We build small electric manipulator arms for underwater inspection vehicles, and every tool we sell has to be both turned and closed.
We need an electric subsea rotary actuator as the arm's wrist: a flange that turns the tool, and a push rod through its centre that works the tool's jaws.

1. Volume is 60 a year. It is a premium product: reliability comes before price, but not at any price.
2. It works in silty seawater down to 600 m, sealed to IP68. Every unit is proof-tested at 90 bar. It should last 4,000 hours immersed between refits.
3. The flange turns without end, at 45 degrees a second, with 16 N m. The vehicle must know its angle to 2 degrees.
4. The rod gives the tool 785 N, push or pull, at any depth, over 18 mm. It moves at 4 mm/s until the jaws meet a load, independently of the flange. The jaws must not let go if the supply fails.
5. Tool and load weigh up to 16 kg, centred within 100 mm of the flange's face.
6. Tools fasten with four M5 screws on a 58 mm circle and an M5 stud in the centre.
7. The arm offers two side plates, inner faces 55 mm apart. Each has two M6 threads in its top edge, 41 mm apart and 5.5 mm out from the inner face.
8. With the rod home it fits within 275 x 100 x 125 mm, and weighs at most 3.3 kg.
9. Supply is 24 V, 65 W at most, with RS485 control and the controller inside. Cables use 8-way connectors with 7/16-20 studs. The supply cable arrives from below at the rear; an onward outlet faces forward.
10. The rod's seal must be replaceable without separating the main housing, and each closed unit must be leak-checked.
11. We have CNC lathes and mills, welding, printers and assembly benches, and suppliers of castings, sheet metal, mouldings, gears, grinding, coatings and circuit boards.

---

**What the depth adds to each load**

At 600 m the sea presses with 60 bar, or 6 N/mm². On a 10 mm rod that is 78.5 mm² x 6 = 470 N, always inward. Pushing is therefore the hard case: 785 N for the tool, 470 N of sea and about 60 N of seal drag make 1,315 N. A rotating shaft sealed on 24 mm, less the rod's area, is driven rearward by 374 mm² x 6 = 2.2 kN. The tool adds 157 N up to 100 mm ahead of the flange.

**Dry or oil-filled**

An oil-filled shell would relieve the walls and most of that thrust. It needs a compensator, though, and motors and electronics that tolerate oil and full pressure. A dry shell needs thick walls, and these turn out affordable: an aluminium tube of 90 mm outside and 80 mm inside sees 2 x 6 x 45² / (45² - 40²) = 57 MPa. I keep it dry.

**Two motors, one centre line**

The rod occupies the flange's centre, so an ordinary gearmotor with a solid shaft cannot drive the flange directly. Putting both gearmotors in line also fails on length. The motor carrier ends 100 mm behind the flange's face; a 12 mm mount and gearmotors of 85.5 and 73 mm bring that to 270.5 mm. With 13 mm of rod in front it is already over 275 mm, without boards or a connector.

Side by side they fit. The rod's 22 mm motor lies on the output axis, the flange's 32 mm motor 28.5 mm below it, with 1.5 mm between them. The output axis then sits 13 mm above the barrel's centre. Both motors stand still, so no cable crosses a moving joint and the flange can turn without end.

**Turning the flange**

A 62 mN m motor drives a 231:1 planetary head, then module 1 spur gears of 17 and 40 teeth. At 63% efficiency this gives 0.062 x 231 x 40/17 x 0.63 = 21.2 N m. Seals, bearings and the loaded rod swivel should take about 2 N m at depth, which leaves 19. At 16 N m the head delivers 7.9 N m of its lasting 8.

The tooth load is about 18 N m / 20 mm = 900 N, too much for a gearhead's own shaft. The pinion therefore runs between two 6800 bearings, and an Oldham coupling takes up the offset to the gearhead. Wheel and pinion are case-hardened 16MnCr5, hobbed and ground.

Flange and hollow shaft are one piece of 316 stainless, so no joint between them can work loose. A back-to-back pair of 71904 angular-contact bearings carries it. The tool's moment is 157 N x 132 mm = 20.7 N m, and the tooth load can add 900 N x 23.5 mm = 21.2 N m; over the 9 mm between bearing centres that is 4.7 kN, or less, since back-to-back contact lines spread wider.

**Pushing against the sea, and holding**

A ball screw would be efficient, but 470 N of sea could drive it home whenever the power failed. A Tr8 x 1.5 screw has a slope of 1.5 / (π x 7.25) = 0.066, well under its friction, so it locks.

The price is torque. The motor gives 0.024 x 89 x 0.75 = 1.6 N m, which makes roughly 1,900 N at a friction of 0.15 but only about 1,350 N at 0.24. A phosphor bronze carriage is the nut. Run right out, it still has 12 mm of thread engaged. Two 71800 bearings take the thrust.

The rod must go round with the tool. Its head hooks into a greased T-slot in the carriage and turns there under load, so tools need no swivel. The vehicle sends its depth over the bus, and the current limit allows for the sea in each direction.

**A round barrel that meets flat arm plates**

The front housing is a round tube. The rear one has to sit between plates 55 mm apart and still hold a 32 mm motor. A room 42 mm wide leaves flat walls of 6.5 mm, estimated at 126 MPa under 60 bar and 189 MPa at proof. These are probably the most stressed walls, and the proof test must confirm them. 6061-T6 yields at about 240 MPa, so it carries that; a thinner wall would lose strength with the square of its thickness.

Over the seal's 72 mm bore the sea closes the seam with 4,072 mm² x 6 = 24 kN, so four M5 screws serve mainly at the surface.

**Keeping water and corrosion out**

PTFE rings energised by O-rings seal shaft and rod, each behind a wiper that stops silt. Static joints have O-rings. The housings are hard anodised, with bare contact at two zinc anodes in the rear face. The tie screws bond the front housing to them.

**Heat, boards and leads**

The flange's motor loses 8 W at full torque and the power board 5 W. An aluminium heat shoe, bonded over the motor's end, passes both through 0.3 mm of paste into the wall. At an estimated 3 W/K that is a rise of about 4 K.

Two boards stand behind the motors. The power board has a bridge for each motor and a braking resistor of 82 ohms, which takes 28² / 82 = 9.6 W. Its relay shorts the flange motor's windings whenever the supply is off. The relay's signal comes from ahead of the supply's diode, so a motor turned by its load cannot hold it open. The logic board also senses humidity, temperature and pressure.

Motor Hall sensors resolve 360 / (6 x 543.5) = 0.11 degrees of flange, counted from a magnet in the shaft's nut. One lead joins inlet and outlet; a second drops to the power board. Its slack lies ahead of the seam, where a hand can lay it while the housings close.

**Making sixty a year**

Sixty sets do not repay casting tools, and every sealing bore would need machining anyway. Housings, nose and connector block are turned and milled from solid. Small round pieces are turned, plates milled, and the seal lands ground. Gearmotors, bearings, seals, connectors and fasteners are bought.

**Assembly and service**

Shaft and bearings go into the nose, which is screwed to the front housing by a driver reaching through the flange's windows. The wheel and its nut follow from behind. Motors, screw, carriage, pinion and boards are built as one chassis on the bench; pressed pillars hold it together. It slides in while the flange is rocked until the teeth mesh, and four long M4 screws hold it. The rear housing closes over it.

The rod's seal and gland then go in from the front, behind a retaining ring. Two plugged ports serve for vacuum testing and purging. Desiccant is renewed whenever the housings are parted.

**Check against the brief**

- Volume: met; no piece needs dedicated forming tools. Price: not costed.
- 600 m, IP68 and 90 bar proof: to be tested, the flat rear walls above all. The anode screws' drill tips stop only 1.4 mm short of the dry room, so their depth must be checked on every housing.
- 4,000 hours: to be tested in silty water; 12 g of zinc is estimated to last 5,000.
- Flange, 16 N m at 45 degrees a second: met briefly by calculation, with 19 N m available and 4,076 rpm / 543.5 = 7.5 rpm. Lasting duty is not shown: the gearhead has almost no reserve, and the drag is an estimate. If it measures above about 2.3 N m at 60 bar, a stronger gearhead is needed.
- Angle within 2 degrees: to be tested. Coupling play is about 0.5 degrees and the spur gears add 0.3; the gearhead adds its own. After a start the angle is unknown until the magnet passes, up to a turn later. If the buyer refuses that, or the play exceeds 2 degrees, the shaft must get an absolute sensor.
- Rod, 785 N over 18 mm: to be tested. There is ample force at a friction of 0.15, but only about 3% in hand at 0.24, and the carriage's drag on its guide pin, pressed by 1.6 N m / 14 mm = 114 N, could use that up. Grease matters. Should the push fall short, the motor must be a stronger one.
- Rod, 4 mm/s before the jaws meet a load: to be measured at 60 bar; the sum is 14,240 rpm / 89 x 1.5 mm = 240 mm a minute. On the outward stroke at depth, sea and seals oppose the rod with 470 + 60 = 530 N, which at a friction of 0.24 takes 24 x 530 / 1,350 = 9.4 mN m. A 25 W motor that reaches 14,240 rpm only without load turns at 9,950 with 24 mN m, so it loses about 180 rpm for each mN m; here it would fall to 12,500, or 3.5 mm/s. The rod's motor is therefore wound for 17,000 rpm without load, which leaves 15,300, and the controller holds it to 14,240. Only 7% is in hand, on estimated drag; if that goes, the winding must be faster still. The price is current: 1.9 A for the full push instead of 1.6, out of the shared limit. Independence from the flange is met, since the carriage does not turn with it.
- Jaws hold without supply: met by the screw, its slope of 0.066 being under a friction of 0.15. The flange has no brake, so an off-centre load can turn it when the supply is cut. On deck that could swing a 16 kg tool onto a hand. The power board's relay therefore shorts the flange motor's windings whenever the supply is off, so that the tool can only sink slowly. The windings have about 8 W / (1.3 A)² = 4.7 ohms. 16 N m on the flange is at most 16 / 543.5 = 29 mN m at the motor, or 0.72 A; that heats them with 2.4 W, and 2.4 / 16 = 0.15 rad/s, or 9 degrees a second. No unit may ship until this has been measured with 16 N m on the flange. A cut at full speed must be tried with the 16 kg tool too: about 3.7 A then brakes the motor for a moment, and the gearhead bears the jolt.
- 16 kg tool: not shown until 4.7 kN and the sea's 2.2 kN are checked against the bearings' static rating; then to be tested with the sea's thrust applied.
- Tool, arm and cable interfaces: met, with M5 threads on a 58 mm circle and in the rod, seats 55 mm apart, M6 holes 41 mm apart and 5.5 mm out, and 8-way 7/16-20 connectors.
- Size: met, 248 x 90 x 113 mm of 275 x 100 x 125.
- Mass: met at the design value of 2.8 kg of 3.3; to be weighed.
- 65 W: missed by about 0.4 W; the motors may take 24 V x 2.7 A = 64.8 W, and sensors, relay and logic add 0.6 W. The motors' limit must drop to 2.6 A. The motors could draw 3.6 A together, so they share a limit and cannot both work at full load.
- RS485 and internal controller: met.
- Rod seal from the front, and leak check: met.

design.py (build123d, millimetres) builds the pieces and their assembly, and ends with product, the parts list, where each made piece names the folder of its shop programs. Its other words: bodies: what moves as one, the first standing still; joins: how the copies of a body hold; joints: a tree, each at 0 in the pose drawn; flexible: thin and springy; stops: copies that meet at the end of a range; couples: gears, screws, belts and cables; cables: drawn only; order: each copy with the way it comes from, and how far; show: about six seconds of the product at work; stands: false if it is held, hung or bolted down; mounted: what a wall, door or bench holds; part_of: the larger machine; in_place: wound, tied or threaded where it sits; yearly: how many are made in a year; spec: the ratings, loads, sizes and flows of such a product; drives: what moves each axis; tools: tool points with their payload; unit: two parts of one bought reducer or screw. Part 1 of 3:

FILE: design.py
"""Subsea wrist actuator for 600 m: a flange that turns without end, and a push rod through its centre.

Pieces that lie along the barrel are built along their own z, which reads as the distance behind the flange's face;
their y is up. Contours of turned pieces are lists of (diameter, z), from the front to the rear.
"""
import math

from build123d import *


# ---- Layout
BARREL_D = 90
OUTPUT_Y = 13  # the output axis above the barrel's centre
MODULE, WHEEL_TEETH, PINION_TEETH, BACKLASH = 1, 40, 17, 0.05  # spur stage
PINION_Y = OUTPUT_Y - MODULE * (WHEEL_TEETH + PINION_TEETH) / 2
STROKE = 18
FLANGE_TURN = 2
SLIP, TIGHT, K5, M5 = 0.04, 0.02, 0.005, 0.01  # on the diameter: play of a pilot, interference of a press fit and of the bearings' seats
LEAD_IN = 0.5
SHIM_T = 0.5  # each pair of bearings has a laminated shim, peeled until the outer rings are nipped by 0.02 as their cover seats
PITCH = {2: 0.4, 3: 0.5, 4: 0.7, 5: 0.8}
CLEAR = {2: 2.4, 3: 3.4, 4: 4.5, 5: 5.5, 6: 6.6}
PORT_D, PORT_PITCH, PORT_CORE = 11.11, 1.27, 9.9  # 7/16-20 UNF, the thread of micro circular bulkhead connectors

# ---- Output flange, one piece with the hollow shaft, and the gland of the rod's seal in its centre
FLANGE_D, FLANGE_T = 67, 7
WINDOW_D, WINDOW_R, WINDOWS = 14, 24.5, 8
TOOL_THREAD, TOOL_R, TOOL_HOLES = 5, 29, 4
GLAND_D, GLAND_TIP_D, GLAND_TIP_Z = 18, 14, -0.5
RING_GROOVE, RING_BORE = (18.9, 1, 0.7), 15.7  # a groove is (root diameter, z, width); the sea presses the gland home, and the ring bears only the seal's drag
LAND_D, ROOT_CHAMFER = 24, 1.5

# ---- Nose
NOSE_FRONT, NOSE_FRONT_D, NOSE_CONE_END, NOSE_D = 8.5, 38, 14, 48
COLLAR_D, COLLAR_Z, BOSS_Z = 64, 28, 34
NOSE_SCREW_R, NOSE_SCREWS, NOSE_WASHER = 28, 6, (3.2, 6, 0.5)
NOSE_SPIGOT_D, NOSE_GROOVE = 44, (41.2, 36, 2.5)
SHAFT_SEAL_SEAT, SHAFT_SEAL_D = (31.5, 13, 3.15), 27.2  # open to the front, so that the seal goes in straight
SHAFT_WIPER_D, SHAFT_WIPER_T = 34, 4  # keeps the seal in and the silt out
MAIN_BEARING = (20, 37, 9)  # bore, outside, width; a matched pair, back to back
MAIN_FRONT_Z, MAIN_SHOULDER_D = 23, 32
MAIN_UNDERCUT = (37.4, MAIN_FRONT_Z - SHIM_T, 1.1)  # lets the shim lie flat on the seat's shoulder
MAIN_REAR_Z = MAIN_FRONT_Z + MAIN_BEARING[2]
MAIN_END = MAIN_REAR_Z + MAIN_BEARING[2]

# ---- Front housing
STEP_Z, STEP_D, TAPER_END, SEAM_Z, BLEND_R, STEP_BLEND_R = 41.5, 68, 66, 136, 8, 1.5
BORE_D, FLOOR_Z = 72, 66
RELIEF_D, RELIEF_END, RELIEF_RAMP = 80, 114, 7  # leaves a wall of 5, at 57 MPa under 60 bar
GEAR_FLOOR_Z, WHEEL_ROOM_D, PINION_ROOM_D = 50, 44, 24
PINION_BEARING, PINION_RELIEF_D = (10, 19, 5), 16
PLUG_R, PLUG_ANGLES, PLUG_D, PLUG_SLOT_W, PLUG_SEAT_Z = 33, (225, 315), 15, 15.4, 57
PLUG_PIN_D, PLUG_PIN_R, PLUG_PIN_DEPTH = 2.5, 4.7, 4
PLUG_THREAD, PLUG_PITCH, PLUG_STUD, PLUG_GLAND = 8, 1, 10, (12, 1.15)  # the sea presses the plug home; its thread is stronger than its core
TIE_X, TIE_Y, TIE_DEPTH = 23, 33, 11
DOWEL_D, DOWEL_L, DOWEL_DEPTH, DOWEL_Y = 3, 10, 6, -40.5  # clocks the two housings

# ---- Rear housing
REAR_CONE_Z, REAR_Z, REAR_D = 203, 216, 75
RECESS_X, UPPER_FLAT_X, RECESS_Z, RECESS_TOP, RECESS_R = 27.5, 40, 143, 13, 4
MOUNT_X, MOUNT_Z, MOUNT_BORE_D, MOUNT_SEAT_Y = 33, (159.5, 200.5), 12, 20  # for M6 cap screws
TIE_POCKET_D, TIE_SEAT_Z = 10, 206
PAD_Y, PAD_Z = 42, (145, 187.5)
SPIGOT_Z, SEAM_PLAY, SEAM_GROOVE = 127, 0.1, (68.9, 130, 2.7)
CAVITY_W, CAVITY_R, CAVITY_CORNER_R, CAVITY_END = 42, 32.5, 9, 204  # the flat walls bear 126 MPa under 60 bar
INPUT_Y, INPUT_HOLE_D, INPUT_NUT_ROOM_D, INPUT_NUT_Z = 20.5, 11.3, 23.5, 206.5  # a plain hole, with the connector's nut inside
SLOT_Z, SLOT_PLAY, SLOT_END_Y, SLOT_R = 213.5, 0.1, 7, 4  # the elbow sits in a slot that keeps it pointing down
CHANNEL_W = 14  # runs on from the slot, and clears the cable's locking sleeve of 21
ANODE_D, ANODE_POCKET_D, ANODE_T, ANODES = 17, 18, 4, [(17.5, -17), (-17.5, -17)]  # 12 g, for 5000 hours in the sea, sunk in the rear face
# The anodes' seats, the tie washers' seats and the tie threads are left bare, which bonds both housings to the anodes; all wet screws go in with sealing paste.

# ---- Connector block, built upright about its spigot
BLOCK_Z, BLOCK_FRONT, BLOCK_REAR = 162, -16, 24
BLOCK_W, BLOCK_H, BLOCK_EAVES, BLOCK_ROOF_ANGLE, BLOCK_CORNER, BLOCK_SLOPE = 32, 26, 9, 30, 4.5, 10
BLOCK_PORT_H = 14.5
BLOCK_SPIGOT_D, BLOCK_SPIGOT_L, BLOCK_GROOVE, BLOCK_WAY_D = 14, 8, (11.2, -5.5, 2.5), 8
BLOCK_SCREWS, BLOCK_SEAT_H, BLOCK_PORT_DEPTH = (11, 18.5), 11, 19.5
OUTLET_Y, OUTLET_Z = PAD_Y + BLOCK_PORT_H, BLOCK_Z + BLOCK_FRONT

# ---- Connectors
NUT_AF, NUT_L, STUD_L, CONNECTOR_D, SLEEVE_THREAD, MATING_Z = 19, 8, 12.7, 15.5, 15.88, 112
SLEEVE_D, SLEEVE_Z, SLEEVE_END, SLEEVE_LIP_Z, FLUTES, FLUTE_L = 21, 96.5, 137.5, 99.5, 12, 18
SLEEVE_RING, SLEEVE_RING_Z = (13, 17.5, 1), 97  # the dark ring in its mouth: bore, outside, thickness
KNOB_D, KNOB_Z, STEM_D = 12, 18, 7
ELBOW_W, ELBOW_L, ELBOW_TOP, ELBOW_BOTTOM, ELBOW_AXIS = 19, 21.5, 19, -9, 11  # from its stud and its seat
INPUT_NUT_AF, INPUT_NUT_T = 16, 5
ELBOW_NECK_L, PIN_BOOT_D, PIN_BOOT_L, CONTACT_D, CONTACT_HEAD_D, PIN_L, PIN_R, PINS = 13.5, 2.8, 9, 1.8, 2.6, 5, 4.2, 8

# ---- Hollow shaft and spur stage
SHAFT_END, SHAFT_WAY_D = 60.5, LAND_D + 0.6
ROD_WAY_D, TUBE_WAY_D = 10.5, 12.5
WIPER_GROOVE, ROD_SEAL_SEAT, ROD_SEAL_D = (12.3, 5, 2), (14.9, 8, 2.5), 12  # with the gland off, the seal slides in over the rod on a thin sleeve
FRONT_BUSH, FRONT_BUSH_Z = (10, 12, 15), 12  # ISO 3547: bore as fitted, seat, length
TEETH_Z, WHEEL_HUB_D, WHEEL_FACE_D, WHEEL_RECESS_D = 50.5, 27.5, 25, 29
SHAFT_NUT_D, SHAFT_NUT_Z, SHAFT_NUT_PITCH, SHAFT_NUT_PIN_R = 28, 56, 1, 12
WHEEL_KEY, WHEEL_KEY_Z, WHEEL_KEY_FLOOR, WHEEL_KEYWAY = (6, 4, 14), 48.9, 7.5, 11.7  # DIN 6885-3; it slides in from the shaft's end, and its flank bears 115 MPa at 18 N m
SMALL_KEY, SMALL_KEY_FLOOR, SMALL_KEYWAY = (3, 3, 10), 3.2, 6.4  # DIN 6885-1
PINION_END, PINION_SHOULDER_D, PINION_KEY_Z, GEARHEAD_KEY_Z = 82, 12.5, 76, 90

# ---- Oldham coupling: two hubs and a ring that takes up 0.3 of offset; the tongues bear 72 MPa at 8 N m
COUPLING_D, COUPLING_Z, COUPLING_END, HUB_L, HUB_SCREW = 17, 71, 95, 8, 3
TONGUE_W, TONGUE_H, TONGUE_PLAY, COUPLING_RING_BORE, COUPLING_GAP = 7, 2.5, 0.08, 10.6, 0.1
COUPLING_RING_D, COUPLING_RING_RELIEF = 24, 0.5  # the tongues spread the ring, so its rim is wider than the hubs, and is set back to clear the carrier

# ---- Index of the flange: a magnet in the shaft's nut passes a Hall switch in the gear plate once a turn
MAGNET_D, MAGNET_L, MAGNET_ANGLE, GLUE_PLAY = 2, 3, 45, 0.1
INDEX_D, INDEX_L, INDEX_Z, INDEX_ANGLE, INDEX_WAY, INDEX_WAY_D = 4, 9, 62.3, 210, (-16.5, 3.5), 3

# ---- Push rod. Its head turns in a greased T-slot of the carriage, so that it goes round with the flange's tool while it pushes or pulls
ROD_D, ROD_TIP, ROD_THREAD, ROD_HOLE_DEPTH = 10, -13, 5, 10
ROD_END, NECK_D, HEAD_D, HEAD_L, LIP_T, SWIVEL_PLAY = 45.5, 5, 8.4, 2.5, 3, 0.1  # the lip bears 35 MPa under thrust and sea
FLATS_AF, FLATS_Z, FLATS_L = 9, 0.5, 4  # for a spanner, with the rod run out; they never reach the wiper

# ---- Chassis
CHASSIS_D, PLATE_Z, PLATE_END, STOP_Z = 70, 61.5, 70, 64
PILLAR_X, PILLAR_YS = 26, (10, -9)  # 8 from the main bore's wall, which lets a slim chuck down to their threads
PILLARS = [(side * PILLAR_X, y) for y in PILLAR_YS for side in (1, -1)]
PILLAR_D, PILLAR_SPIGOT_D, PILLAR_SPIGOT_L, PILLAR_SEAT_L, PILLAR_SCREW_DEPTH = 9, 7, 3.5, 4.5, 12.5  # pressed into both plates, so that the chassis is built complete on the bench
KEEL_D, KEEL_FILLET_R = 34, 6
ARM_T, ARM_HUB_D, ARM_END_D, GUIDE_R, GUIDE_D, GUIDE_WAY_D, GUIDE_L, TUBE_HOLE_D = 5, 17, 9, 14, 4, 4.2, 35, 13
CARRIER_Z = STOP_Z + STROKE + ARM_T
CARRIER_END = 100
DRYER_D, DRYER_POCKET_D, DRYER_L, DRYER_Z, DRYERS = 11, 11.3, 34, 92.5, [(side * PILLAR_X, sum(PILLAR_YS) / 2) for side in (1, -1)]  # the rear housing's spigot shuts them in

# ---- Lead screw, Tr8 x 1.5, self-locking
SCREW_D, LEAD, SCREW_TIP, NUT_THREAD_Z = 8, 1.5, 56, 53  # with the rod home, the screw's tip stays clear of the run-out of the nut's thread
FLANK_ANGLE, CREST_PLAY, ROOT_W = 30, 0.15, 0.47  # ISO 2904
THRUST_BEARING, THRUST_Z, THRUST_SHOULDER_D = (10, 19, 5), 92, 16
THRUST_END = THRUST_Z + 2 * THRUST_BEARING[2]
LOCK_D, LOCK_AF, LOCK_T, LOCK_PITCH = 14, 12, 4, 0.75  # thread and width of a KM0 bearing nut
SCREW_HEAD_D, SCREW_END, SCREW_SOCKET_Z, SET_SCREW_Z, SET_SCREW_D = 13, 108.5, 97, 105, 4
MOUNT_END, MOUNT_D, MOUNT_EAR_D, MOUNT_EAR_X = 112, 24, 10, 15.5  # it seats flat on the carrier, and shuts the thrust bearings in
THRUST_BOSS_D, THRUST_BOSS_END = 22, THRUST_END - 0.2  # the carrier holds both bearings in one bore, and its boss is the mount's pilot

# ---- Gearmotors: diameter, gearhead length, motor length, pilot, shaft, screw circle's radius, screw
BIG = dict(d=32, head=43.5, motor=42, pilot=(18, 2), shaft=(10, 17), screw_r=13, screw=3, ratio=231)
SMALL = dict(d=22, head=31, motor=42, pilot=(14, 1.5), shaft=(6, 14), screw_r=9, screw=2, ratio=89)
HALL_L, SHAFT_FLAT = 4, 2.5
BIG_SCREW_SEAT_Z, SMALL_SCREW_SEAT_Z = 93, 109

# ---- A shoe, bonded over the flange's motor, leads its heat and that of both bridges across a film of paste into the housing's wall: 3 W/K
SHOE_Z, SHOE_GAP, SHOE_X, SHOE_TOP = 150, 0.3, 12, -7
THERMAL_PAD, THERMAL_PAD_ROOM = (25, 12, 1.5), 1.2  # between the shoe's sole and the power board, squeezed by a fifth

# ---- Boards
BOARD_T, BOARD_GAP, POST_L, STACK_L, POST_AF = 1.6, 1, 90, 7, 5.5
POSTS = [(side * x, y) for x, y in ((16, -3), (13.5, 24)) for side in (1, -1)]
POWER_Z = CARRIER_END + POST_L
LOGIC_Z = POWER_Z + BOARD_T + STACK_L
POWER_NOTCH, LOGIC_NOTCH = (14, 25.5), (18, 9.5)  # width, and y of the floor
MOTOR_SOCKETS, BUS_SOCKET_AT, HEADER_AT = [(-15.5, 10.5), (15.5, 10.5)], (0, 11.5), (0, 3.5)
MOTOR_SOCKET = dict(pitch=2, length=11.9, width=5, height=6.5, mated=8.8)  # JST PHD, upright
BUS_SOCKET = dict(pitch=2.5, length=17.5, width=4.2, height=8.2, mated=10.2)  # JST EH, lying, its mouth upward
HEADER_ROWS = 18
RELAY, RELAY_AT = (10, 6, 5.7), (0, -25)  # on the power board's rear, below the bridges; at rest it shorts the flange motor's windings

# ---- The bus lead is clipped to the rear housing's roof and tied to the rod's gearhead, so that all its slack lies ahead of the seam
LEAD_T, LEAD_W, ROOF_LEAD_Y, CLIP_W, CLIP_L, CLIP_Y, CLIPS_Z = 1.2, 7.6, 31.1, 11, 8, 29.2, (130, 176)
CABLE_TIE_Z, CABLE_TIE_W, CABLE_TIE_T = 122, 2.5, 0.8


# ---- Helpers
def contour(*corners):
    """Points (d, z) from corners (d, z) or (d, z, chamfer); a chamfered corner stands between a face and a diameter."""
    points = []
    for k, (d, z, *cut) in enumerate(corners):
        if not cut:
            points.append((d, z))
            continue
        for other in (corners[k - 1], corners[k + 1]):
            run = math.hypot((other[0] - d) / 2, other[1] - z)
            points.append((d + (other[0] - d) * cut[0] / run, z + (other[1] - z) * cut[0] / run))
    return points


def outer(*steps, edge=0.3):
    """The outside of a turned piece, with both ends chamfered."""
    (d0, z0), (d1, z1) = steps[0], steps[-1]
    return contour((0, z0), (d0, z0, edge), *steps[1:-1], (d1, z1, edge), (0, z1))[1:-1]


def inner(*steps, edge=0.3):
    """A bore through a turned piece, with both mouths chamfered."""
    (d0, z0), (d1, z1) = steps[0], steps[-1]
    return contour((d0 + 10, z0), (d0, z0, edge), *steps[1:-1], (d1, z1, edge), (d1 + 10, z1))[1:-1]


def half_section(outside, inside=None):
    inside = inside or [(0, outside[0][1]), (0, outside[-1][1])]
    with BuildSketch(Plane.XZ) as sketch:
        with BuildLine():
            Polyline(*[(d / 2, z) for d, z in [*outside, *inside[::-1]]], close=True)
        make_face()
    return sketch.sketch


def groove_section(groove, open_d):
    root, z, width = groove
    return half_section([(open_d, z), (open_d, z + width)], [(root, z), (root, z + width)])


def chamfer_section(rim, face):
    """What a chamfer takes off the tips of teeth, from its point (d, z) on the rim to that on the face."""
    before = 2 * rim[0] - face[0], 2 * rim[1] - face[1]
    return half_section([before, (before[0], face[1])], [face])


def seat_corners(seat):
    """The contour of a seal's seat that is open to the front."""
    d, z, width = seat
    return (d, z, 0.3), (d, z + width)


def level(z):
    return Plane.XY.offset(z)


def polar(r, angle):
    return r * math.cos(math.radians(angle)), r * math.sin(math.radians(angle))


def circle_of(r, count, start=0, y=0):
    return [(px, py + y) for px, py in (polar(r, start + k * 360 / count) for k in range(count))]


def drill_depth(d, depth, pitch=None):
    """How deep the tap drill's full diameter goes under a thread of that depth."""
    return depth + 1.5 * (pitch or PITCH[d]) + 0.1


def tapped(d, depth, pitch=None):
    """A blind tapped hole: its mouth at the origin, running toward +z."""
    core, deep = round(d - (pitch or PITCH[d]), 1), drill_depth(d, depth, pitch)
    with BuildPart() as hole:
        revolve(half_section([(d, 0), (d, depth), (core, depth), (core, deep), (0, deep + 0.3 * core)], [(0, 0)]), Axis.Z)
    return hole.part


def holes_at(points, z, backward=False):
    return Locations(*[Location((x, y, z), (180 * backward, 0, 0)) for x, y in points])


def discs(points, d, z):
    with BuildSketch(level(z)) as sketch:
        with Locations(*points):
            Circle(d / 2)
    return sketch.sketch


def belt(big_d, small_d, reach):
    """The outline round a circle at the origin and a smaller one at +y."""
    lean = math.degrees(math.asin((big_d - small_d) / 2 / reach))
    (ax, ay), (bx, by) = polar(big_d / 2, lean), polar(small_d / 2, lean)
    with BuildSketch() as sketch:
        with BuildLine():
            ThreePointArc((-ax, ay), (0, -big_d / 2), (ax, ay))
            Line((ax, ay), (bx, by + reach))
            ThreePointArc((bx, by + reach), (0, reach + small_d / 2), (-bx, by + reach))
            Line((-bx, by + reach), (-ax, ay))
        make_face()
    return sketch.sketch


def gear_outline(teeth):
    """Involute teeth of 20 degrees, the first one on +x."""
    pitch_r, pressure = MODULE * teeth / 2, math.radians(20)
    base_r, tip_r, root_r = pitch_r * math.cos(pressure), pitch_r + MODULE, pitch_r - 1.25 * MODULE
    involute = lambda a: math.tan(a) - a
    half = lambda r: math.degrees((math.pi * MODULE / 2 - BACKLASH) / (2 * pitch_r) + involute(pressure) - involute(math.acos(min(base_r / r, 1))))
    start_r = max(base_r, root_r + 0.2 * MODULE)
    radii = [start_r + (tip_r - start_r) * (k / 5) ** 1.5 for k in range(6)]
    foot = half(start_r) + math.degrees(0.15 * MODULE / root_r)
    with BuildSketch() as sketch:
        with BuildLine():
            for k in range(teeth):
                mid, following = k * 360 / teeth, (k + 1) * 360 / teeth
                Line(polar(root_r, mid - foot), polar(start_r, mid - half(start_r)))
                Spline(*[polar(r, mid - half(r)) for r in radii])
                ThreePointArc(polar(tip_r, mid - half(tip_r)), polar(tip_r, mid), polar(tip_r, mid + half(tip_r)))
                Spline(*[polar(r, mid + half(r)) for r in radii[::-1]])
                Line(polar(start_r, mid + half(start_r)), polar(root_r, mid + foot))
                ThreePointArc(polar(root_r, mid + foot), polar(root_r, (mid + following) / 2), polar(root_r, following - foot))
        make_face()
    return sketch.sketch


def keyseat(key, floor, z):
    """The outline of a round-ended key on the +x side of a shaft."""
    with BuildSketch(Plane.YZ.offset(floor)) as sketch:
        with Locations((0, z)):
            SlotOverall(key[2], key[0], rotation=90)
    return sketch.sketch


def slot_outline(width, reach):
    """Round about the origin, and running out toward +y."""
    with BuildSketch() as sketch:
        with Locations((0, reach / 2)):
            SlotCenterToCenter(reach, width, rotation=90)
    return sketch.sketch


def keyway(width, reach, z):
    with BuildSketch(level(z)) as sketch:
        Rectangle(reach, width, align=(Align.MIN, Align.CENTER))
    return sketch.sketch


def cavity_outline(inset=0):
    """The rear housing's room: round below, where its walls are thinnest, and square-shouldered above."""
    half, top, corner = CAVITY_W / 2 - inset, CAVITY_R - inset, CAVITY_CORNER_R - inset
    low, shoulder = half - top, math.sqrt((top - corner) ** 2 - (half - corner) ** 2)
    bx, by = (half - corner) * top / (top - corner), shoulder * top / (top - corner)
    with BuildSketch() as sketch:
        with BuildLine():
            ThreePointArc((-half, low), (0, -top), (half, low))
            Line((half, low), (half, shoulder))
            RadiusArc((half, shoulder), (bx, by), -corner)
            ThreePointArc((bx, by), (0, top), (-bx, by))
            RadiusArc((-bx, by), (-half, shoulder), -corner)
            Line((-half, shoulder), (-half, low))
        make_face()
    return sketch.sketch


def taper_d(z):
    return STEP_D + (BARREL_D - STEP_D) * (z - STEP_Z) / (TAPER_END - STEP_Z)


TIES = [(sx * TIE_X, sy * TIE_Y) for sy in (1, -1) for sx in (1, -1)]
PLUGS = [polar(PLUG_R, angle) for angle in PLUG_ANGLES]
OUTPUT, PINION, GUIDE, INPUT = (0, OUTPUT_Y), (0, PINION_Y), (0, OUTPUT_Y + GUIDE_R), (0, INPUT_Y)
NOSE_HOLES = circle_of(NOSE_SCREW_R, NOSE_SCREWS, y=OUTPUT_Y)
BIG_HOLES = circle_of(BIG["screw_r"], 4, 45, PINION_Y)
SMALL_HOLES = circle_of(SMALL["screw_r"], 4, 45)
EARS = [(MOUNT_EAR_X, 0), (-MOUNT_EAR_X, 0)]
INDEX = circle_of(SHAFT_NUT_PIN_R, 1, INDEX_ANGLE, OUTPUT_Y)[0]
NOSE_TAP_DEPTH, BLOCK_TAP_DEPTH, ANODE_TAP_DEPTH, POST_TAP_DEPTH = 7, 6, 5, 7
PINION_FRONT_Z = GEAR_FLOOR_Z - PINION_BEARING[2]


# ---- Housings
MAIN_BORE = [(BORE_D, FLOOR_Z), (BORE_D, SEAM_Z - 1.5), (BORE_D + 1, SEAM_Z)]
NOSE_SEAT = [(NOSE_SPIGOT_D + 1.2, BOSS_Z), (NOSE_SPIGOT_D, BOSS_Z + 1), (NOSE_SPIGOT_D, MAIN_END), (MAIN_SHOULDER_D, MAIN_END), (MAIN_SHOULDER_D, GEAR_FLOOR_Z)]
BORE_RELIEF = [(BORE_D, FLOOR_Z), (RELIEF_D, FLOOR_Z), (RELIEF_D, RELIEF_END), (BORE_D, RELIEF_END + RELIEF_RAMP)]


def pinion_room_outline():
    with BuildSketch() as sketch:
        with Locations((0, (OUTPUT_Y + PINION_Y) / 2)):
            SlotCenterToCenter(OUTPUT_Y - PINION_Y, PINION_ROOM_D, rotation=90)
    return sketch.sketch


def plug_slot_outline(angle):
    with BuildSketch() as sketch:
        with Locations(polar(PLUG_R + 6, angle)):
            SlotCenterToCenter(12, PLUG_SLOT_W, rotation=angle)
    return sketch.sketch


def make_front_housing():
    with BuildPart() as part:
        # taper and boss, blended into each other and trimmed to the barrel
        near, far = STEP_Z - 6.5, TAPER_END + 10
        with BuildPart(mode=Mode.PRIVATE) as snout:
            with Locations((0, 0, near)):
                Cone(taper_d(near) / 2, taper_d(far) / 2, far - near, rotation=(0, 0, -90), align=(Align.CENTER, Align.CENTER, Align.MIN))
            with Locations((0, OUTPUT_Y, BOSS_Z)):
                Cylinder(COLLAR_D / 2, far - BOSS_Z, rotation=(0, 0, -90), align=(Align.CENTER, Align.CENTER, Align.MIN))
            fillet([e for e in snout.edges() if e.geom_type not in (GeomType.LINE, GeomType.CIRCLE)], BLEND_R)
        extrude(discs([(0, 0)], BARREL_D, STEP_Z), far - STEP_Z)
        with BuildSketch(Plane.YZ):
            with Locations((OUTPUT_Y, STEP_Z)):
                Rectangle(COLLAR_D / 2 + STEP_BLEND_R, STEP_BLEND_R, align=(Align.MIN, Align.MAX))
            with Locations((OUTPUT_Y + COLLAR_D / 2 + STEP_BLEND_R, STEP_Z - STEP_BLEND_R)):
                Circle(STEP_BLEND_R, mode=Mode.SUBTRACT)
        revolve(axis=Axis((*OUTPUT, 0), (0, 0, 1)))
        add(snout.part, mode=Mode.INTERSECT)
        extrude(discs([OUTPUT], COLLAR_D, BOSS_Z), STEP_Z - BOSS_Z)
        revolve(half_section([(BARREL_D, far), (BARREL_D, SEAM_Z - 0.3), (BARREL_D - 0.6, SEAM_Z)]), Axis.Z)
        # main bore, gear room and bearing seats
        revolve(half_section(MAIN_BORE), Axis.Z, mode=Mode.SUBTRACT)
        revolve(half_section(BORE_RELIEF), Axis.Z, mode=Mode.SUBTRACT)
        extrude(discs([OUTPUT], WHEEL_ROOM_D, GEAR_FLOOR_Z), FLOOR_Z - GEAR_FLOOR_Z, mode=Mode.SUBTRACT)
        extrude(pinion_room_outline().moved(Location((0, 0, GEAR_FLOOR_Z))), FLOOR_Z - GEAR_FLOOR_Z, mode=Mode.SUBTRACT)
        with holes_at([PINION], GEAR_FLOOR_Z):
            CounterSinkHole(PINION_BEARING[1] / 2, PINION_BEARING[1] / 2 + LEAD_IN, PINION_BEARING[2], 118)
        extrude(discs([PINION], PINION_RELIEF_D, PINION_FRONT_Z), -0.5, mode=Mode.SUBTRACT)
        revolve(half_section(NOSE_SEAT).moved(Location(OUTPUT)), Axis((*OUTPUT, 0), (0, 0, 1)), mode=Mode.SUBTRACT)
        # vacuum and purge ports
        for angle in PLUG_ANGLES:
            extrude(plug_slot_outline(angle).moved(Location((0, 0, BOSS_Z))), PLUG_SEAT_Z - BOSS_Z, mode=Mode.SUBTRACT)
        extrude(discs(PLUGS, PLUG_GLAND[0], PLUG_SEAT_Z), PLUG_GLAND[1], mode=Mode.SUBTRACT)
        extrude(discs(PLUGS, PLUG_THREAD, PLUG_SEAT_Z), FLOOR_Z - PLUG_SEAT_Z, mode=Mode.SUBTRACT)
        # screws of the nose, the chassis and the rear housing
        with holes_at(NOSE_HOLES, BOSS_Z):
            add(tapped(3, NOSE_TAP_DEPTH), mode=Mode.SUBTRACT)
        with holes_at(PILLARS, FLOOR_Z, backward=True):
            add(tapped(4, PILLAR_SCREW_DEPTH), mode=Mode.SUBTRACT)
        with holes_at(TIES, SEAM_Z, backward=True):
            add(tapped(5, TIE_DEPTH), mode=Mode.SUBTRACT)
        extrude(discs([(0, DOWEL_Y)], DOWEL_D, SEAM_Z), -DOWEL_DEPTH, mode=Mode.SUBTRACT)
    return part.part


REAR_OUTSIDE = contour((BORE_D - 1, SPIGOT_Z), (BORE_D - SEAM_PLAY, SPIGOT_Z + 1.2), (BORE_D - SEAM_PLAY, SEAM_Z), (BARREL_D, SEAM_Z, 0.3), (BARREL_D, REAR_CONE_Z), (REAR_D, REAR_Z))


def tie_slot_outline(x, y):
    with BuildSketch() as sketch:
        with Locations((x + math.copysign(4, x), y)):
            SlotCenterToCenter(8, TIE_POCKET_D)
    return sketch.sketch


def elbow_slot_outline():
    with BuildSketch() as sketch:
        with Locations((0, SLOT_END_Y)):
            RectangleRounded(ELBOW_W + SLOT_PLAY, BARREL_D / 2, SLOT_R, align=(Align.CENTER, Align.MIN))
    return sketch.sketch


def channel_outline():
    with BuildSketch() as sketch:
        SlotCenterToCenter(BARREL_D, CHANNEL_W, rotation=90)
    return sketch.sketch


def make_rear_housing():
    with BuildPart() as part:
        revolve(half_section(REAR_OUTSIDE), Axis.Z)
        revolve(groove_section(SEAM_GROOVE, BORE_D + 1), Axis.Z, mode=Mode.SUBTRACT)
        extrude(cavity_outline().moved(Location((0, 0, SPIGOT_Z))), CAVITY_END - SPIGOT_Z, dir=(0, 0, 1), mode=Mode.SUBTRACT)
        # recesses for the side plates of an arm, the flats above them, and the holes for their screws
        for side in (1, -1):
            with BuildSketch(Plane.YZ.offset(side * RECESS_X)):
                with Locations((RECESS_TOP, RECESS_Z)):
                    RectangleRounded(BARREL_D, BARREL_D, RECESS_R, align=(Align.MAX, Align.MIN))
            extrude(amount=side * BARREL_D, mode=Mode.SUBTRACT)
            with BuildSketch(Plane.YZ.offset(side * UPPER_FLAT_X)):
                with Locations((0, RECESS_Z)):
                    Rectangle(BARREL_D, BARREL_D, align=(Align.CENTER, Align.MIN))
            extrude(amount=side * BARREL_D, mode=Mode.SUBTRACT)
        with Locations(*[Location((side * MOUNT_X, BARREL_D / 2, z), (-90, 0, 0)) for side in (1, -1) for z in MOUNT_Z]):
            CounterBoreHole(CLEAR[6] / 2, MOUNT_BORE_D / 2, BARREL_D / 2 - MOUNT_SEAT_Y, BARREL_D / 2 - RECESS_TOP)
        # pad of the connector block
        with Locations((0, PAD_Y, PAD_Z[0])):
            Box(BARREL_D, 10, PAD_Z[1] - PAD_Z[0], align=(Align.CENTER, Align.MIN, Align.MIN), mode=Mode.SUBTRACT)
        with Locations(Location((0, PAD_Y, BLOCK_Z), (-90, 0, 0))):
            CounterSinkHole(BLOCK_SPIGOT_D / 2, BLOCK_SPIGOT_D / 2 + LEAD_IN, PAD_Y - CAVITY_R + 2, 60)
        with Locations(*[Location((0, PAD_Y, BLOCK_Z + x), (90, 0, 0)) for x in BLOCK_SCREWS]):
            add(tapped(3, BLOCK_TAP_DEPTH), mode=Mode.SUBTRACT)
        # tie screws: the lower pockets open to the sides
        extrude(discs(TIES, CLEAR[5], SEAM_Z), REAR_Z - SEAM_Z, mode=Mode.SUBTRACT)
        extrude(discs(TIES[:2], TIE_POCKET_D, TIE_SEAT_Z), REAR_Z - TIE_SEAT_Z, mode=Mode.SUBTRACT)
        for tie in TIES[2:]:
            extrude(tie_slot_outline(*tie).moved(Location((0, 0, TIE_SEAT_Z))), REAR_Z - TIE_SEAT_Z, mode=Mode.SUBTRACT)
        extrude(discs([(0, DOWEL_Y)], DOWEL_D, SEAM_Z), DOWEL_DEPTH, mode=Mode.SUBTRACT)
        # the elbow's slot and its sleeve's channel, its hole and the room for its nut, and the anodes' pockets
        for outline in (elbow_slot_outline(), channel_outline()):
            extrude(outline.moved(Location((0, 0, SLOT_Z))), REAR_Z - SLOT_Z, mode=Mode.SUBTRACT)
        extrude(discs([INPUT], INPUT_HOLE_D, CAVITY_END), SLOT_Z - CAVITY_END, mode=Mode.SUBTRACT)
        extrude(discs([INPUT], INPUT_NUT_ROOM_D, CAVITY_END), INPUT_NUT_Z - CAVITY_END, mode=Mode.SUBTRACT)
        extrude(discs(ANODES, ANODE_POCKET_D, REAR_Z), -ANODE_T, mode=Mode.SUBTRACT)
        with holes_at(ANODES, REAR_Z - ANODE_T, backward=True):
            add(tapped(3, ANODE_TAP_DEPTH), mode=Mode.SUBTRACT)
    return part.part


NOSE_END = MAIN_END - 0.2
NOSE_OUTSIDE = contour((NOSE_FRONT_D, NOSE_FRONT), (NOSE_D, NOSE_CONE_END), (NOSE_D, COLLAR_Z), (COLLAR_D, COLLAR_Z, 0.3), (COLLAR_D, BOSS_Z, 0.3),
                       (NOSE_SPIGOT_D - SLIP, BOSS_Z), (NOSE_SPIGOT_D - SLIP, NOSE_END - 1), (NOSE_SPIGOT_D - 1, NOSE_END))
MAIN_SEAT_Z, SHAFT_SEAL_END = MAIN_FRONT_Z - SHIM_T, sum(SHAFT_SEAL_SEAT[1:])
NOSE_INSIDE = inner((SHAFT_WIPER_D, NOSE_FRONT), (SHAFT_WIPER_D, SHAFT_SEAL_SEAT[1]), *seat_corners(SHAFT_SEAL_SEAT), (SHAFT_WAY_D, SHAFT_SEAL_END), (SHAFT_WAY_D, MAIN_SEAT_Z - 2),
                    (MAIN_SHOULDER_D, MAIN_SEAT_Z - 2), (MAIN_SHOULDER_D, MAIN_SEAT_Z), (MAIN_BEARING[1], MAIN_SEAT_Z), (MAIN_BEARING[1], NOSE_END), edge=LEAD_IN)


def make_nose():
    with BuildPart() as part:
        revolve(half_section(NOSE_OUTSIDE, NOSE_INSIDE), Axis.Z)
        revolve(groove_section(NOSE_GROOVE, NOSE_SPIGOT_D + 1), Axis.Z, mode=Mode.SUBTRACT)
        revolve(groove_section(MAIN_UNDERCUT, MAIN_SHOULDER_D), Axis.Z, mode=Mode.SUBTRACT)
        extrude(discs(circle_of(NOSE_SCREW_R, NOSE_SCREWS), CLEAR[3], COLLAR_Z), BOSS_Z - COLLAR_Z, mode=Mode.SUBTRACT)
    return part.part


BLOCK_PLAN = [(BLOCK_FRONT, BLOCK_W / 2 - BLOCK_CORNER), (BLOCK_FRONT + BLOCK_CORNER, BLOCK_W / 2), (BLOCK_REAR - BLOCK_CORNER, BLOCK_W / 2), (BLOCK_REAR, BLOCK_W / 2 - BLOCK_CORNER)]
BLOCK_PLAN += [(x, -y) for x, y in BLOCK_PLAN[::-1]]
BLOCK_GABLE = [(BLOCK_W / 2, 0), (BLOCK_W / 2, BLOCK_EAVES), (BLOCK_W / 2 - (BLOCK_H - BLOCK_EAVES) * math.tan(math.radians(BLOCK_ROOF_ANGLE)), BLOCK_H)]
BLOCK_GABLE += [(-y, z) for y, z in BLOCK_GABLE[::-1]]
BLOCK_WAY_H, BLOCK_TAP = BLOCK_PORT_H + 1.5, STUD_L + 2


def make_connector_block():
    with BuildPart() as part:
        with BuildSketch(Plane.YZ.offset(BLOCK_FRONT)):
            Polygon(*BLOCK_GABLE, align=None)
        extrude(amount=BLOCK_REAR - BLOCK_FRONT)
        chamfer(part.edges().filter_by(Axis.Y).group_by(Axis.Z)[-1].sort_by(Axis.X)[-1], BLOCK_SLOPE)
        with BuildSketch():
            Polygon(*BLOCK_PLAN[::-1], align=None)
        extrude(amount=BLOCK_H, mode=Mode.INTERSECT)
        spigot = BLOCK_SPIGOT_D - SLIP
        revolve(half_section([(spigot - 1, -BLOCK_SPIGOT_L), (spigot, LEAD_IN - BLOCK_SPIGOT_L), (spigot, 0)]), Axis.Z)
        revolve(groove_section(BLOCK_GROOVE, BLOCK_SPIGOT_D + 1), Axis.Z, mode=Mode.SUBTRACT)
        # the leads' way, from the connector's port down through the spigot
        extrude(discs([(0, 0)], BLOCK_WAY_D, -BLOCK_SPIGOT_L), BLOCK_SPIGOT_L + BLOCK_WAY_H, mode=Mode.SUBTRACT)
        with Locations(Location((BLOCK_FRONT, 0, BLOCK_PORT_H), (0, -90, 0))):
            CounterBoreHole(PORT_CORE / 2, PORT_D / 2, BLOCK_TAP, BLOCK_PORT_DEPTH)
        with Locations(*[(x, 0, BLOCK_H) for x in BLOCK_SCREWS]):
            CounterBoreHole(CLEAR[3] / 2, 3, BLOCK_H - BLOCK_SEAT_H, BLOCK_H)
    return part.part


PLUG_END = PLUG_SEAT_Z + PLUG_STUD
PLUG_OUTSIDE = outer((PLUG_D, STEP_Z), (PLUG_D, PLUG_SEAT_Z, 0.3), (PLUG_THREAD, PLUG_SEAT_Z), (PLUG_THREAD, PLUG_END), edge=0.6)


def make_port_plug():
    with BuildPart() as part:
        revolve(half_section(PLUG_OUTSIDE), Axis.Z)
        extrude(discs(circle_of(PLUG_PIN_R, 2), PLUG_PIN_D, STEP_Z), PLUG_PIN_DEPTH, mode=Mode.SUBTRACT)
    return part.part


ANODE_OUTSIDE = outer((ANODE_D, 0), (ANODE_D, ANODE_T), edge=LEAD_IN)
ANODE_INSIDE = [(CLEAR[3], 0), (CLEAR[3], ANODE_T - (6.72 - CLEAR[3]) / 2), (6.72, ANODE_T)]  # ISO 10642 M3


def make_anode():
    with BuildPart() as part:
        revolve(half_section(ANODE_OUTSIDE, ANODE_INSIDE), Axis.Z)
    return part.part


# ---- Rotary output
FLANGE_WINDOWS = circle_of(WINDOW_R, WINDOWS)
FLANGE_HOLES = circle_of(TOOL_R, TOOL_HOLES, 180 / WINDOWS)
SHAFT_D, SHAFT_THREAD_Z = MAIN_BEARING[0], SHAFT_NUT_Z - 2
LAND_Z, LAND_END, BUSH_END = FLANGE_T + ROOT_CHAMFER, MAIN_FRONT_Z - 1.5, FRONT_BUSH_Z + FRONT_BUSH[2]
GLAND_Z, GLAND_END = sum(RING_GROOVE[1:]), ROD_SEAL_SEAT[1]


def shaft_outside(stock=0):
    """Flange, seal land with its lead-in, bearing seat and thread."""
    land, seat = LAND_D + stock, SHAFT_D + K5 + stock
    return contour((FLANGE_D - 0.6, 0), (FLANGE_D, 0.3), (FLANGE_D, FLANGE_T, 0.3), (LAND_D + 2 * ROOT_CHAMFER, FLANGE_T), (land, LAND_Z - stock / 2), (land, LAND_END), (LAND_D - 1, MAIN_FRONT_Z),
                   (seat, MAIN_FRONT_Z), (seat, SHAFT_THREAD_Z - 0.5), (SHAFT_D, SHAFT_THREAD_Z), (SHAFT_D, SHAFT_END - 0.7), (SHAFT_D - 1.4, SHAFT_END))


SHAFT_INSIDE = inner((GLAND_D, 0), (GLAND_D, GLAND_END), *seat_corners(ROD_SEAL_SEAT), (ROD_WAY_D, sum(ROD_SEAL_SEAT[1:])), (ROD_WAY_D, FRONT_BUSH_Z),
                     (FRONT_BUSH[1], FRONT_BUSH_Z), (FRONT_BUSH[1], BUSH_END), (TUBE_WAY_D, BUSH_END + 0.15), (TUBE_WAY_D, SHAFT_END))
OPEN_KEYSEAT, OPEN_KEYSEAT_Z = (*WHEEL_KEY[:2], 2 * WHEEL_KEY[2]), WHEEL_KEY_Z + WHEEL_KEY[2] / 2


def make_output_shaft():
    with BuildPart() as part:
        revolve(half_section(shaft_outside(), SHAFT_INSIDE), Axis.Z)
        revolve(groove_section(RING_GROOVE, GLAND_D - 1), Axis.Z, mode=Mode.SUBTRACT)
        extrude(discs(FLANGE_WINDOWS, WINDOW_D, 0), FLANGE_T, mode=Mode.SUBTRACT)
        extrude(discs(FLANGE_HOLES, TOOL_THREAD, 0), FLANGE_T, mode=Mode.SUBTRACT)
        extrude(keyseat(OPEN_KEYSEAT, WHEEL_KEY_FLOOR, OPEN_KEYSEAT_Z), WHEEL_KEY[1], mode=Mode.SUBTRACT)
    return part.part


GLAND_OUTSIDE = outer((GLAND_TIP_D, GLAND_TIP_Z), (GLAND_TIP_D, GLAND_Z), (GLAND_D - SLIP, GLAND_Z), (GLAND_D - SLIP, GLAND_END))
GLAND_INSIDE = inner((ROD_WAY_D, GLAND_TIP_Z), (ROD_WAY_D, GLAND_END), edge=0.2)


def make_rod_gland():
    with BuildPart() as part:
        revolve(half_section(GLAND_OUTSIDE, GLAND_INSIDE), Axis.Z)
        revolve(groove_section(WIPER_GROOVE, ROD_D), Axis.Z, mode=Mode.SUBTRACT)
    return part.part


def sleeve(bore, d, length, edge=0.3):
    """Outside and inside of a plain ring that stands on z = 0."""
    return outer((d, 0), (d, length), edge=edge), inner((bore, 0), (bore, length), edge=min(edge, 0.2))


WHEEL_D, WHEEL_BORE = MODULE * (WHEEL_TEETH + 2), SHAFT_D + TIGHT
WHEEL_OUTSIDE = [(WHEEL_FACE_D, MAIN_END), (WHEEL_HUB_D, MAIN_END + 1.25), (WHEEL_HUB_D, TEETH_Z), (WHEEL_D, TEETH_Z), (WHEEL_D, SHAFT_END - LEAD_IN), (WHEEL_D - 2 * LEAD_IN, SHAFT_END)]


def wheel_inside(stock=0):
    bore = WHEEL_BORE - stock
    return inner((bore, MAIN_END), (bore, SHAFT_NUT_Z, 0.3), (WHEEL_RECESS_D, SHAFT_NUT_Z), (WHEEL_RECESS_D, SHAFT_END), edge=LEAD_IN)


def make_wheel():
    with BuildPart() as part:
        revolve(half_section(WHEEL_OUTSIDE[:3]), Axis.Z)
        extrude(gear_outline(WHEEL_TEETH).moved(Location((0, 0, TEETH_Z))), SHAFT_END - TEETH_Z, dir=(0, 0, 1))
        revolve(chamfer_section(*WHEEL_OUTSIDE[-2:]), Axis.Z, mode=Mode.SUBTRACT)
        revolve(half_section(wheel_inside()), Axis.Z, mode=Mode.SUBTRACT)
        extrude(keyway(WHEEL_KEY[0], WHEEL_KEYWAY, MAIN_END), SHAFT_NUT_Z - MAIN_END, mode=Mode.SUBTRACT)
    return part.part


SHAFT_NUT_T = SHAFT_END - SHAFT_NUT_Z
SHAFT_NUT_RING = sleeve(SHAFT_D, SHAFT_NUT_D, SHAFT_NUT_T, 0.5)
SHAFT_NUT_PINS, MAGNET_AT = circle_of(SHAFT_NUT_PIN_R, 4), polar(SHAFT_NUT_PIN_R, MAGNET_ANGLE)


def make_shaft_nut():
    with BuildPart() as part:
        revolve(half_section(*SHAFT_NUT_RING), Axis.Z)
        extrude(discs(SHAFT_NUT_PINS, 2, 0), SHAFT_NUT_T, mode=Mode.SUBTRACT)
        extrude(discs([MAGNET_AT], MAGNET_D + GLUE_PLAY, SHAFT_NUT_T), -MAGNET_L, mode=Mode.SUBTRACT)
    return part.part


PINION_D, PINION_TEETH_END = MODULE * (PINION_TEETH + 2), PLATE_Z - 0.5


PINION_LEAD_IN, JOURNAL_PLAY = [(PINION_D, TEETH_Z + LEAD_IN), (PINION_D - 2 * LEAD_IN, TEETH_Z)], 0.01  # the pinion slides into mesh, and into its front bearing


def pinion_outside(stock=0):
    journal, seat, end = (PINION_BEARING[0] + fit + stock for fit in (-JOURNAL_PLAY, M5, -TIGHT))
    return outer((journal, PINION_FRONT_Z), (journal, GEAR_FLOOR_Z), (PINION_SHOULDER_D, GEAR_FLOOR_Z), (PINION_SHOULDER_D, TEETH_Z), *PINION_LEAD_IN[::-1],
                 (PINION_D, PINION_TEETH_END), (PINION_SHOULDER_D, PINION_TEETH_END), (PINION_SHOULDER_D, PLATE_Z), (seat, PLATE_Z),
                 (seat, PLATE_Z + PINION_BEARING[2] + 0.5), (end, PLATE_Z + PINION_BEARING[2] + 1), (end, PINION_END), edge=LEAD_IN)


def make_pinion_shaft():
    with BuildPart() as part:
        revolve(half_section([(d, z) for d, z in pinion_outside() if d <= PINION_SHOULDER_D]), Axis.Z)
        extrude(gear_outline(PINION_TEETH).moved(Location((0, 0, TEETH_Z))), PINION_TEETH_END - TEETH_Z, dir=(0, 0, 1))
        revolve(chamfer_section(*PINION_LEAD_IN), Axis.Z, mode=Mode.SUBTRACT)
        extrude(keyseat(SMALL_KEY, SMALL_KEY_FLOOR, PINION_KEY_Z), SMALL_KEY[1], mode=Mode.SUBTRACT)
    return part.part


HUB_END, COUPLING_RING_L = HUB_L + TONGUE_H, COUPLING_END - COUPLING_Z - 2 * (HUB_L + COUPLING_GAP)
HUB_BLANK = sleeve(PINION_BEARING[0], COUPLING_D, HUB_END)
COUPLING_RING_FACE = contour((COUPLING_D, 0), (COUPLING_D + 2 * COUPLING_RING_RELIEF, COUPLING_RING_RELIEF), (COUPLING_RING_D, COUPLING_RING_RELIEF, 0.3), (COUPLING_RING_D, COUPLING_RING_L / 2))[:-1]
COUPLING_RING_BLANK = ([*COUPLING_RING_FACE, *[(d, COUPLING_RING_L - z) for d, z in COUPLING_RING_FACE[::-1]]],
                       inner((COUPLING_RING_BORE, 0), (COUPLING_RING_BORE, COUPLING_RING_L), edge=0.2))


def make_coupling():
    """A hub: its tongue lies along x, in line with its keyway."""
    with BuildPart() as part:
        revolve(half_section(*HUB_BLANK), Axis.Z)
        with BuildSketch(level(HUB_L)):
            Circle(COUPLING_D)
            Rectangle(2 * COUPLING_D, TONGUE_W - TONGUE_PLAY, mode=Mode.SUBTRACT)
        extrude(amount=TONGUE_H, mode=Mode.SUBTRACT)
        extrude(keyway(SMALL_KEY[0], SMALL_KEYWAY, 0), HUB_END, mode=Mode.SUBTRACT)
        with Locations(Location((-COUPLING_D / 2, 0, HUB_L / 2), (0, -90, 0))):
            Hole(HUB_SCREW / 2, COUPLING_D / 2)
    return part.part


def make_coupling_ring():
    with BuildPart() as part:
        revolve(half_section(*COUPLING_RING_BLANK), Axis.Z)
        with Locations(Location((0, 0, 0)), Location((0, 0, COUPLING_RING_L), (0, 0, 90))):
            Box(2 * COUPLING_RING_D, TONGUE_W, 2 * TONGUE_H, mode=Mode.SUBTRACT)
    return part.part


# ---- Chassis
PLATE_SEAT_END = PLATE_Z + PINION_BEARING[2] + 0.1


def plate_boss_outline():
    with BuildSketch() as sketch:
        with Locations(OUTPUT):
            Circle((WHEEL_ROOM_D - SLIP) / 2)
        with Locations(PINION):
            Circle((PINION_ROOM_D - 2 * SLIP) / 2)
        fillet(sketch.vertices().filter_by(lambda v: PINION_Y + 1 < v.Y < 0), 4.5)
    return sketch.sketch


def chassis_outline():
    """A disc, cut away beside the pinion so that the ports stay open."""
    with BuildSketch() as sketch:
        Circle(CHASSIS_D / 2)
        with Locations((0, PINION_Y + 1)):
            Rectangle(CHASSIS_D, CHASSIS_D, align=(Align.CENTER, Align.MAX), mode=Mode.SUBTRACT)
        with Locations(PINION):
            Circle(KEEL_D / 2)
        fillet(sketch.vertices().filter_by(lambda v: abs(v.Y - PINION_Y - 1) < 0.01 and abs(v.X) < KEEL_D / 2 + 1), KEEL_FILLET_R)
    return sketch.sketch


def arm_pocket_outline():
    return belt(ARM_HUB_D + 1, ARM_END_D + 1, GUIDE_R).moved(Location(OUTPUT))


def make_gear_plate():
    with BuildPart() as part:
        extrude(chassis_outline().moved(Location((0, 0, FLOOR_Z))), PLATE_END - FLOOR_Z)
        extrude(plate_boss_outline().moved(Location((0, 0, PLATE_Z))), FLOOR_Z - PLATE_Z)
        extrude(arm_pocket_outline().moved(Location((0, 0, STOP_Z))), PLATE_END - STOP_Z, dir=(0, 0, 1), mode=Mode.SUBTRACT)
        for at, d in ((OUTPUT, TUBE_HOLE_D), (PINION, PINION_RELIEF_D), (GUIDE, GUIDE_D + TIGHT)):
            extrude(discs([at], d, PLATE_Z), PLATE_END - PLATE_Z, mode=Mode.SUBTRACT)
        extrude(discs([PINION], PINION_BEARING[1], PLATE_Z), PLATE_SEAT_END - PLATE_Z, mode=Mode.SUBTRACT)
        extrude(discs(PILLARS, PILLAR_SPIGOT_D, FLOOR_Z), PLATE_END - FLOOR_Z, mode=Mode.SUBTRACT)
        extrude(discs([INDEX], INDEX_D + GLUE_PLAY, INDEX_Z), PLATE_END - INDEX_Z, mode=Mode.SUBTRACT)
    return part.part


PILLAR_L = CARRIER_Z - PLATE_END
PILLAR_OUTSIDE = outer((PILLAR_SPIGOT_D + TIGHT, -PILLAR_SPIGOT_L), (PILLAR_SPIGOT_D + TIGHT, 0), (PILLAR_D, 0), (PILLAR_D, PILLAR_L),
                       (PILLAR_SPIGOT_D + TIGHT, PILLAR_L), (PILLAR_SPIGOT_D + TIGHT, PILLAR_L + PILLAR_SPIGOT_L))


def make_pillar():
    with BuildPart() as part:
        revolve(half_section(PILLAR_OUTSIDE), Axis.Z)
        Hole(CLEAR[4] / 2)
    return part.part


CARRIER_EARS, THRUST_SEAT_Z = [(x, y + OUTPUT_Y) for x, y in EARS], THRUST_Z - SHIM_T


def make_motor_carrier():
    with BuildPart() as part:
        thick = CARRIER_END - CARRIER_Z
        extrude(chassis_outline().moved(Location((0, 0, CARRIER_Z))), thick)
        extrude(discs([OUTPUT], THRUST_BOSS_D - SLIP, CARRIER_END), THRUST_BOSS_END - CARRIER_END)
        chamfer(part.edges().group_by(Axis.Z)[-1], 0.3)
        with holes_at([OUTPUT], THRUST_BOSS_END):
            CounterBoreHole(THRUST_SHOULDER_D / 2, THRUST_BEARING[1] / 2, THRUST_BOSS_END - THRUST_SEAT_Z, THRUST_BOSS_END - CARRIER_Z)
        for points, d in (([PINION], BIG["pilot"][0]), ([GUIDE], GUIDE_D - TIGHT), (CARRIER_EARS, 4), ([INDEX_WAY], INDEX_WAY_D)):
            extrude(discs(points, d, CARRIER_Z), thick, mode=Mode.SUBTRACT)
        with holes_at(BIG_HOLES, CARRIER_Z, backward=True):
            CounterBoreHole(CLEAR[3] / 2, 3, BIG_SCREW_SEAT_Z - CARRIER_Z, thick)
        with holes_at(PILLARS, CARRIER_Z, backward=True):
            CounterBoreHole(CLEAR[4] / 2, PILLAR_SPIGOT_D / 2, PILLAR_SEAT_L, thick)
        with holes_at(POSTS, CARRIER_END, backward=True):
            add(tapped(3, POST_TAP_DEPTH), mode=Mode.SUBTRACT)
        extrude(discs(DRYERS, DRYER_POCKET_D, DRYER_Z), CARRIER_END - DRYER_Z, mode=Mode.SUBTRACT)
    return part.part

def mount_outline():
    lean = math.degrees(math.acos((MOUNT_D - MOUNT_EAR_D) / 2 / MOUNT_EAR_X))
    (ax, ay), (bx, by) = polar(MOUNT_D / 2, lean), polar(MOUNT_EAR_D / 2, lean)
    with BuildSketch() as sketch:
        with BuildLine():
            for s in (1, -1):
                Line((s * ax, -s * ay), (s * (MOUNT_EAR_X + bx), -s * by))
                ThreePointArc((s * (MOUNT_EAR_X + bx), -s * by), (s * (MOUNT_EAR_X + MOUNT_EAR_D / 2), 0), (s * (MOUNT_EAR_X + bx), s * by))
                Line((s * (MOUNT_EAR_X + bx), s * by), (s * ax, s * ay))
                ThreePointArc((s * ax, s * ay), (0, s * MOUNT_D / 2), (-s * ax, s * ay))
        make_face()
    return sketch.sketch


MOUNT_ROOM_D, SMALL_HEAD_BORE_D, KEY_HOLE_D = 15.5, 4.3, 4.5


def make_motor_mount():
    with BuildPart() as part:
        thick = MOUNT_END - CARRIER_END
        extrude(mount_outline().moved(Location((0, 0, CARRIER_END))), thick, dir=(0, 0, 1))
        with holes_at([(0, 0)], CARRIER_END, backward=True):
            CounterBoreHole(SMALL["pilot"][0] / 2, THRUST_BOSS_D / 2, THRUST_END - CARRIER_END, thick)
        extrude(discs([(0, 0)], MOUNT_ROOM_D, CARRIER_END), SMALL_SCREW_SEAT_Z - CARRIER_END, mode=Mode.SUBTRACT)
        with holes_at(SMALL_HOLES, CARRIER_END, backward=True):
            CounterBoreHole(CLEAR[2] / 2, SMALL_HEAD_BORE_D / 2, SMALL_SCREW_SEAT_Z - CARRIER_END, thick)
        extrude(discs(EARS, CLEAR[4], CARRIER_END), thick, mode=Mode.SUBTRACT)
        with Locations(Location((0, MOUNT_D / 2, SET_SCREW_Z), (-90, 0, 0))):
            Hole(KEY_HOLE_D / 2, MOUNT_D / 2)
    return part.part


SHOE_BORE, SOLE_Z, SHOE_END = BIG["d"] + GLUE_PLAY, CARRIER_END + BIG["head"] + BIG["motor"], POWER_Z - THERMAL_PAD_ROOM


def shoe_outline():
    with BuildSketch() as sketch:
        add(cavity_outline(SHOE_GAP))
        with Locations((0, SHOE_TOP)):
            Rectangle(CAVITY_W, CAVITY_W, align=(Align.CENTER, Align.MAX), mode=Mode.INTERSECT)
    return sketch.sketch


def shoe_slot_outline():
    return slot_outline(2 * SHOE_X, CAVITY_R).moved(Location(PINION, 180))


def make_heat_shoe():
    """Two cheeks lie along the motor; the sole between them seats on its end."""
    with BuildPart() as part:
        extrude(shoe_outline().moved(Location((0, 0, SHOE_Z))), SHOE_END - SHOE_Z, dir=(0, 0, 1))
        with holes_at([PINION], SHOE_Z, backward=True):
            CounterSinkHole(SHOE_BORE / 2, SHOE_BORE / 2 + LEAD_IN, SOLE_Z - SHOE_Z, 90)
        extrude(shoe_slot_outline().moved(Location((0, 0, SHOE_Z))), SOLE_Z - SHOE_Z, dir=(0, 0, 1), mode=Mode.SUBTRACT)
    return part.part


# ---- Linear output
HEAD_Z = ROD_END + LIP_T + SWIVEL_PLAY
HEAD_END, ROD_NECK = HEAD_Z + HEAD_L, (NECK_D, ROD_END, HEAD_Z - ROD_END)


def rod_outside(stock=0):
    d = ROD_D - SLIP + stock
    return [(d - 1.2, ROD_TIP), (d, ROD_TIP + 1), (d, ROD_END - 0.2), (d - 0.4, ROD_END), (HEAD_D, ROD_END), (HEAD_D, HEAD_END - 0.3), (HEAD_D - 0.6, HEAD_END)]


def make_push_rod():
    with BuildPart() as part:
        revolve(half_section(rod_outside()), Axis.Z)
        revolve(groove_section(ROD_NECK, ROD_D), Axis.Z, mode=Mode.SUBTRACT)
        with BuildSketch(level(FLATS_Z)):
            Circle(ROD_D)
            Rectangle(2 * ROD_D, FLATS_AF, mode=Mode.SUBTRACT)
        extrude(amount=FLATS_L, mode=Mode.SUBTRACT)
        with holes_at([(0, 0)], ROD_TIP):
            add(tapped(ROD_THREAD, ROD_HOLE_DEPTH), mode=Mode.SUBTRACT)
    return part.part


ARM_Z, TUBE_D = CARRIER_Z - ARM_T, TUBE_WAY_D - 1.5 * SLIP  # the bronze tube runs, greased, in the shaft's bore
TUBE_OUTSIDE = [(TUBE_D - 1, ROD_END), (TUBE_D, ROD_END + LEAD_IN), (TUBE_D, ARM_Z)]
NECK_SLOT_W, HEAD_SLOT_W, HEAD_SLOT_Z, HEAD_SLOT_L = NECK_D + 2 * SWIVEL_PLAY, HEAD_D + 2 * SWIVEL_PLAY, ROD_END + LIP_T, HEAD_L + 0.5


def arm_outline():
    return belt(ARM_HUB_D, ARM_END_D, GUIDE_R)


def make_nut_carriage():
    with BuildPart() as part:
        revolve(half_section(TUBE_OUTSIDE), Axis.Z)
        extrude(arm_outline().moved(Location((0, 0, ARM_Z))), ARM_T, dir=(0, 0, 1))
        extrude(slot_outline(NECK_SLOT_W, TUBE_D).moved(Location((0, 0, ROD_END))), LIP_T, mode=Mode.SUBTRACT)
        extrude(slot_outline(HEAD_SLOT_W, TUBE_D).moved(Location((0, 0, HEAD_SLOT_Z))), HEAD_SLOT_L, mode=Mode.SUBTRACT)
        with holes_at([(0, 0)], CARRIER_Z):
            CounterBoreHole((SCREW_D - LEAD) / 2, SCREW_D / 2, CARRIER_Z - NUT_THREAD_Z, CARRIER_Z - HEAD_SLOT_Z)
        extrude(discs([(0, GUIDE_R)], GUIDE_WAY_D, ARM_Z), ARM_T, mode=Mode.SUBTRACT)
    return part.part


LOCK_Z, JOURNAL_D = THRUST_Z - LOCK_T, THRUST_BEARING[0]
SCREW_RELIEF = (6, LOCK_Z - 2.5, 2.5)
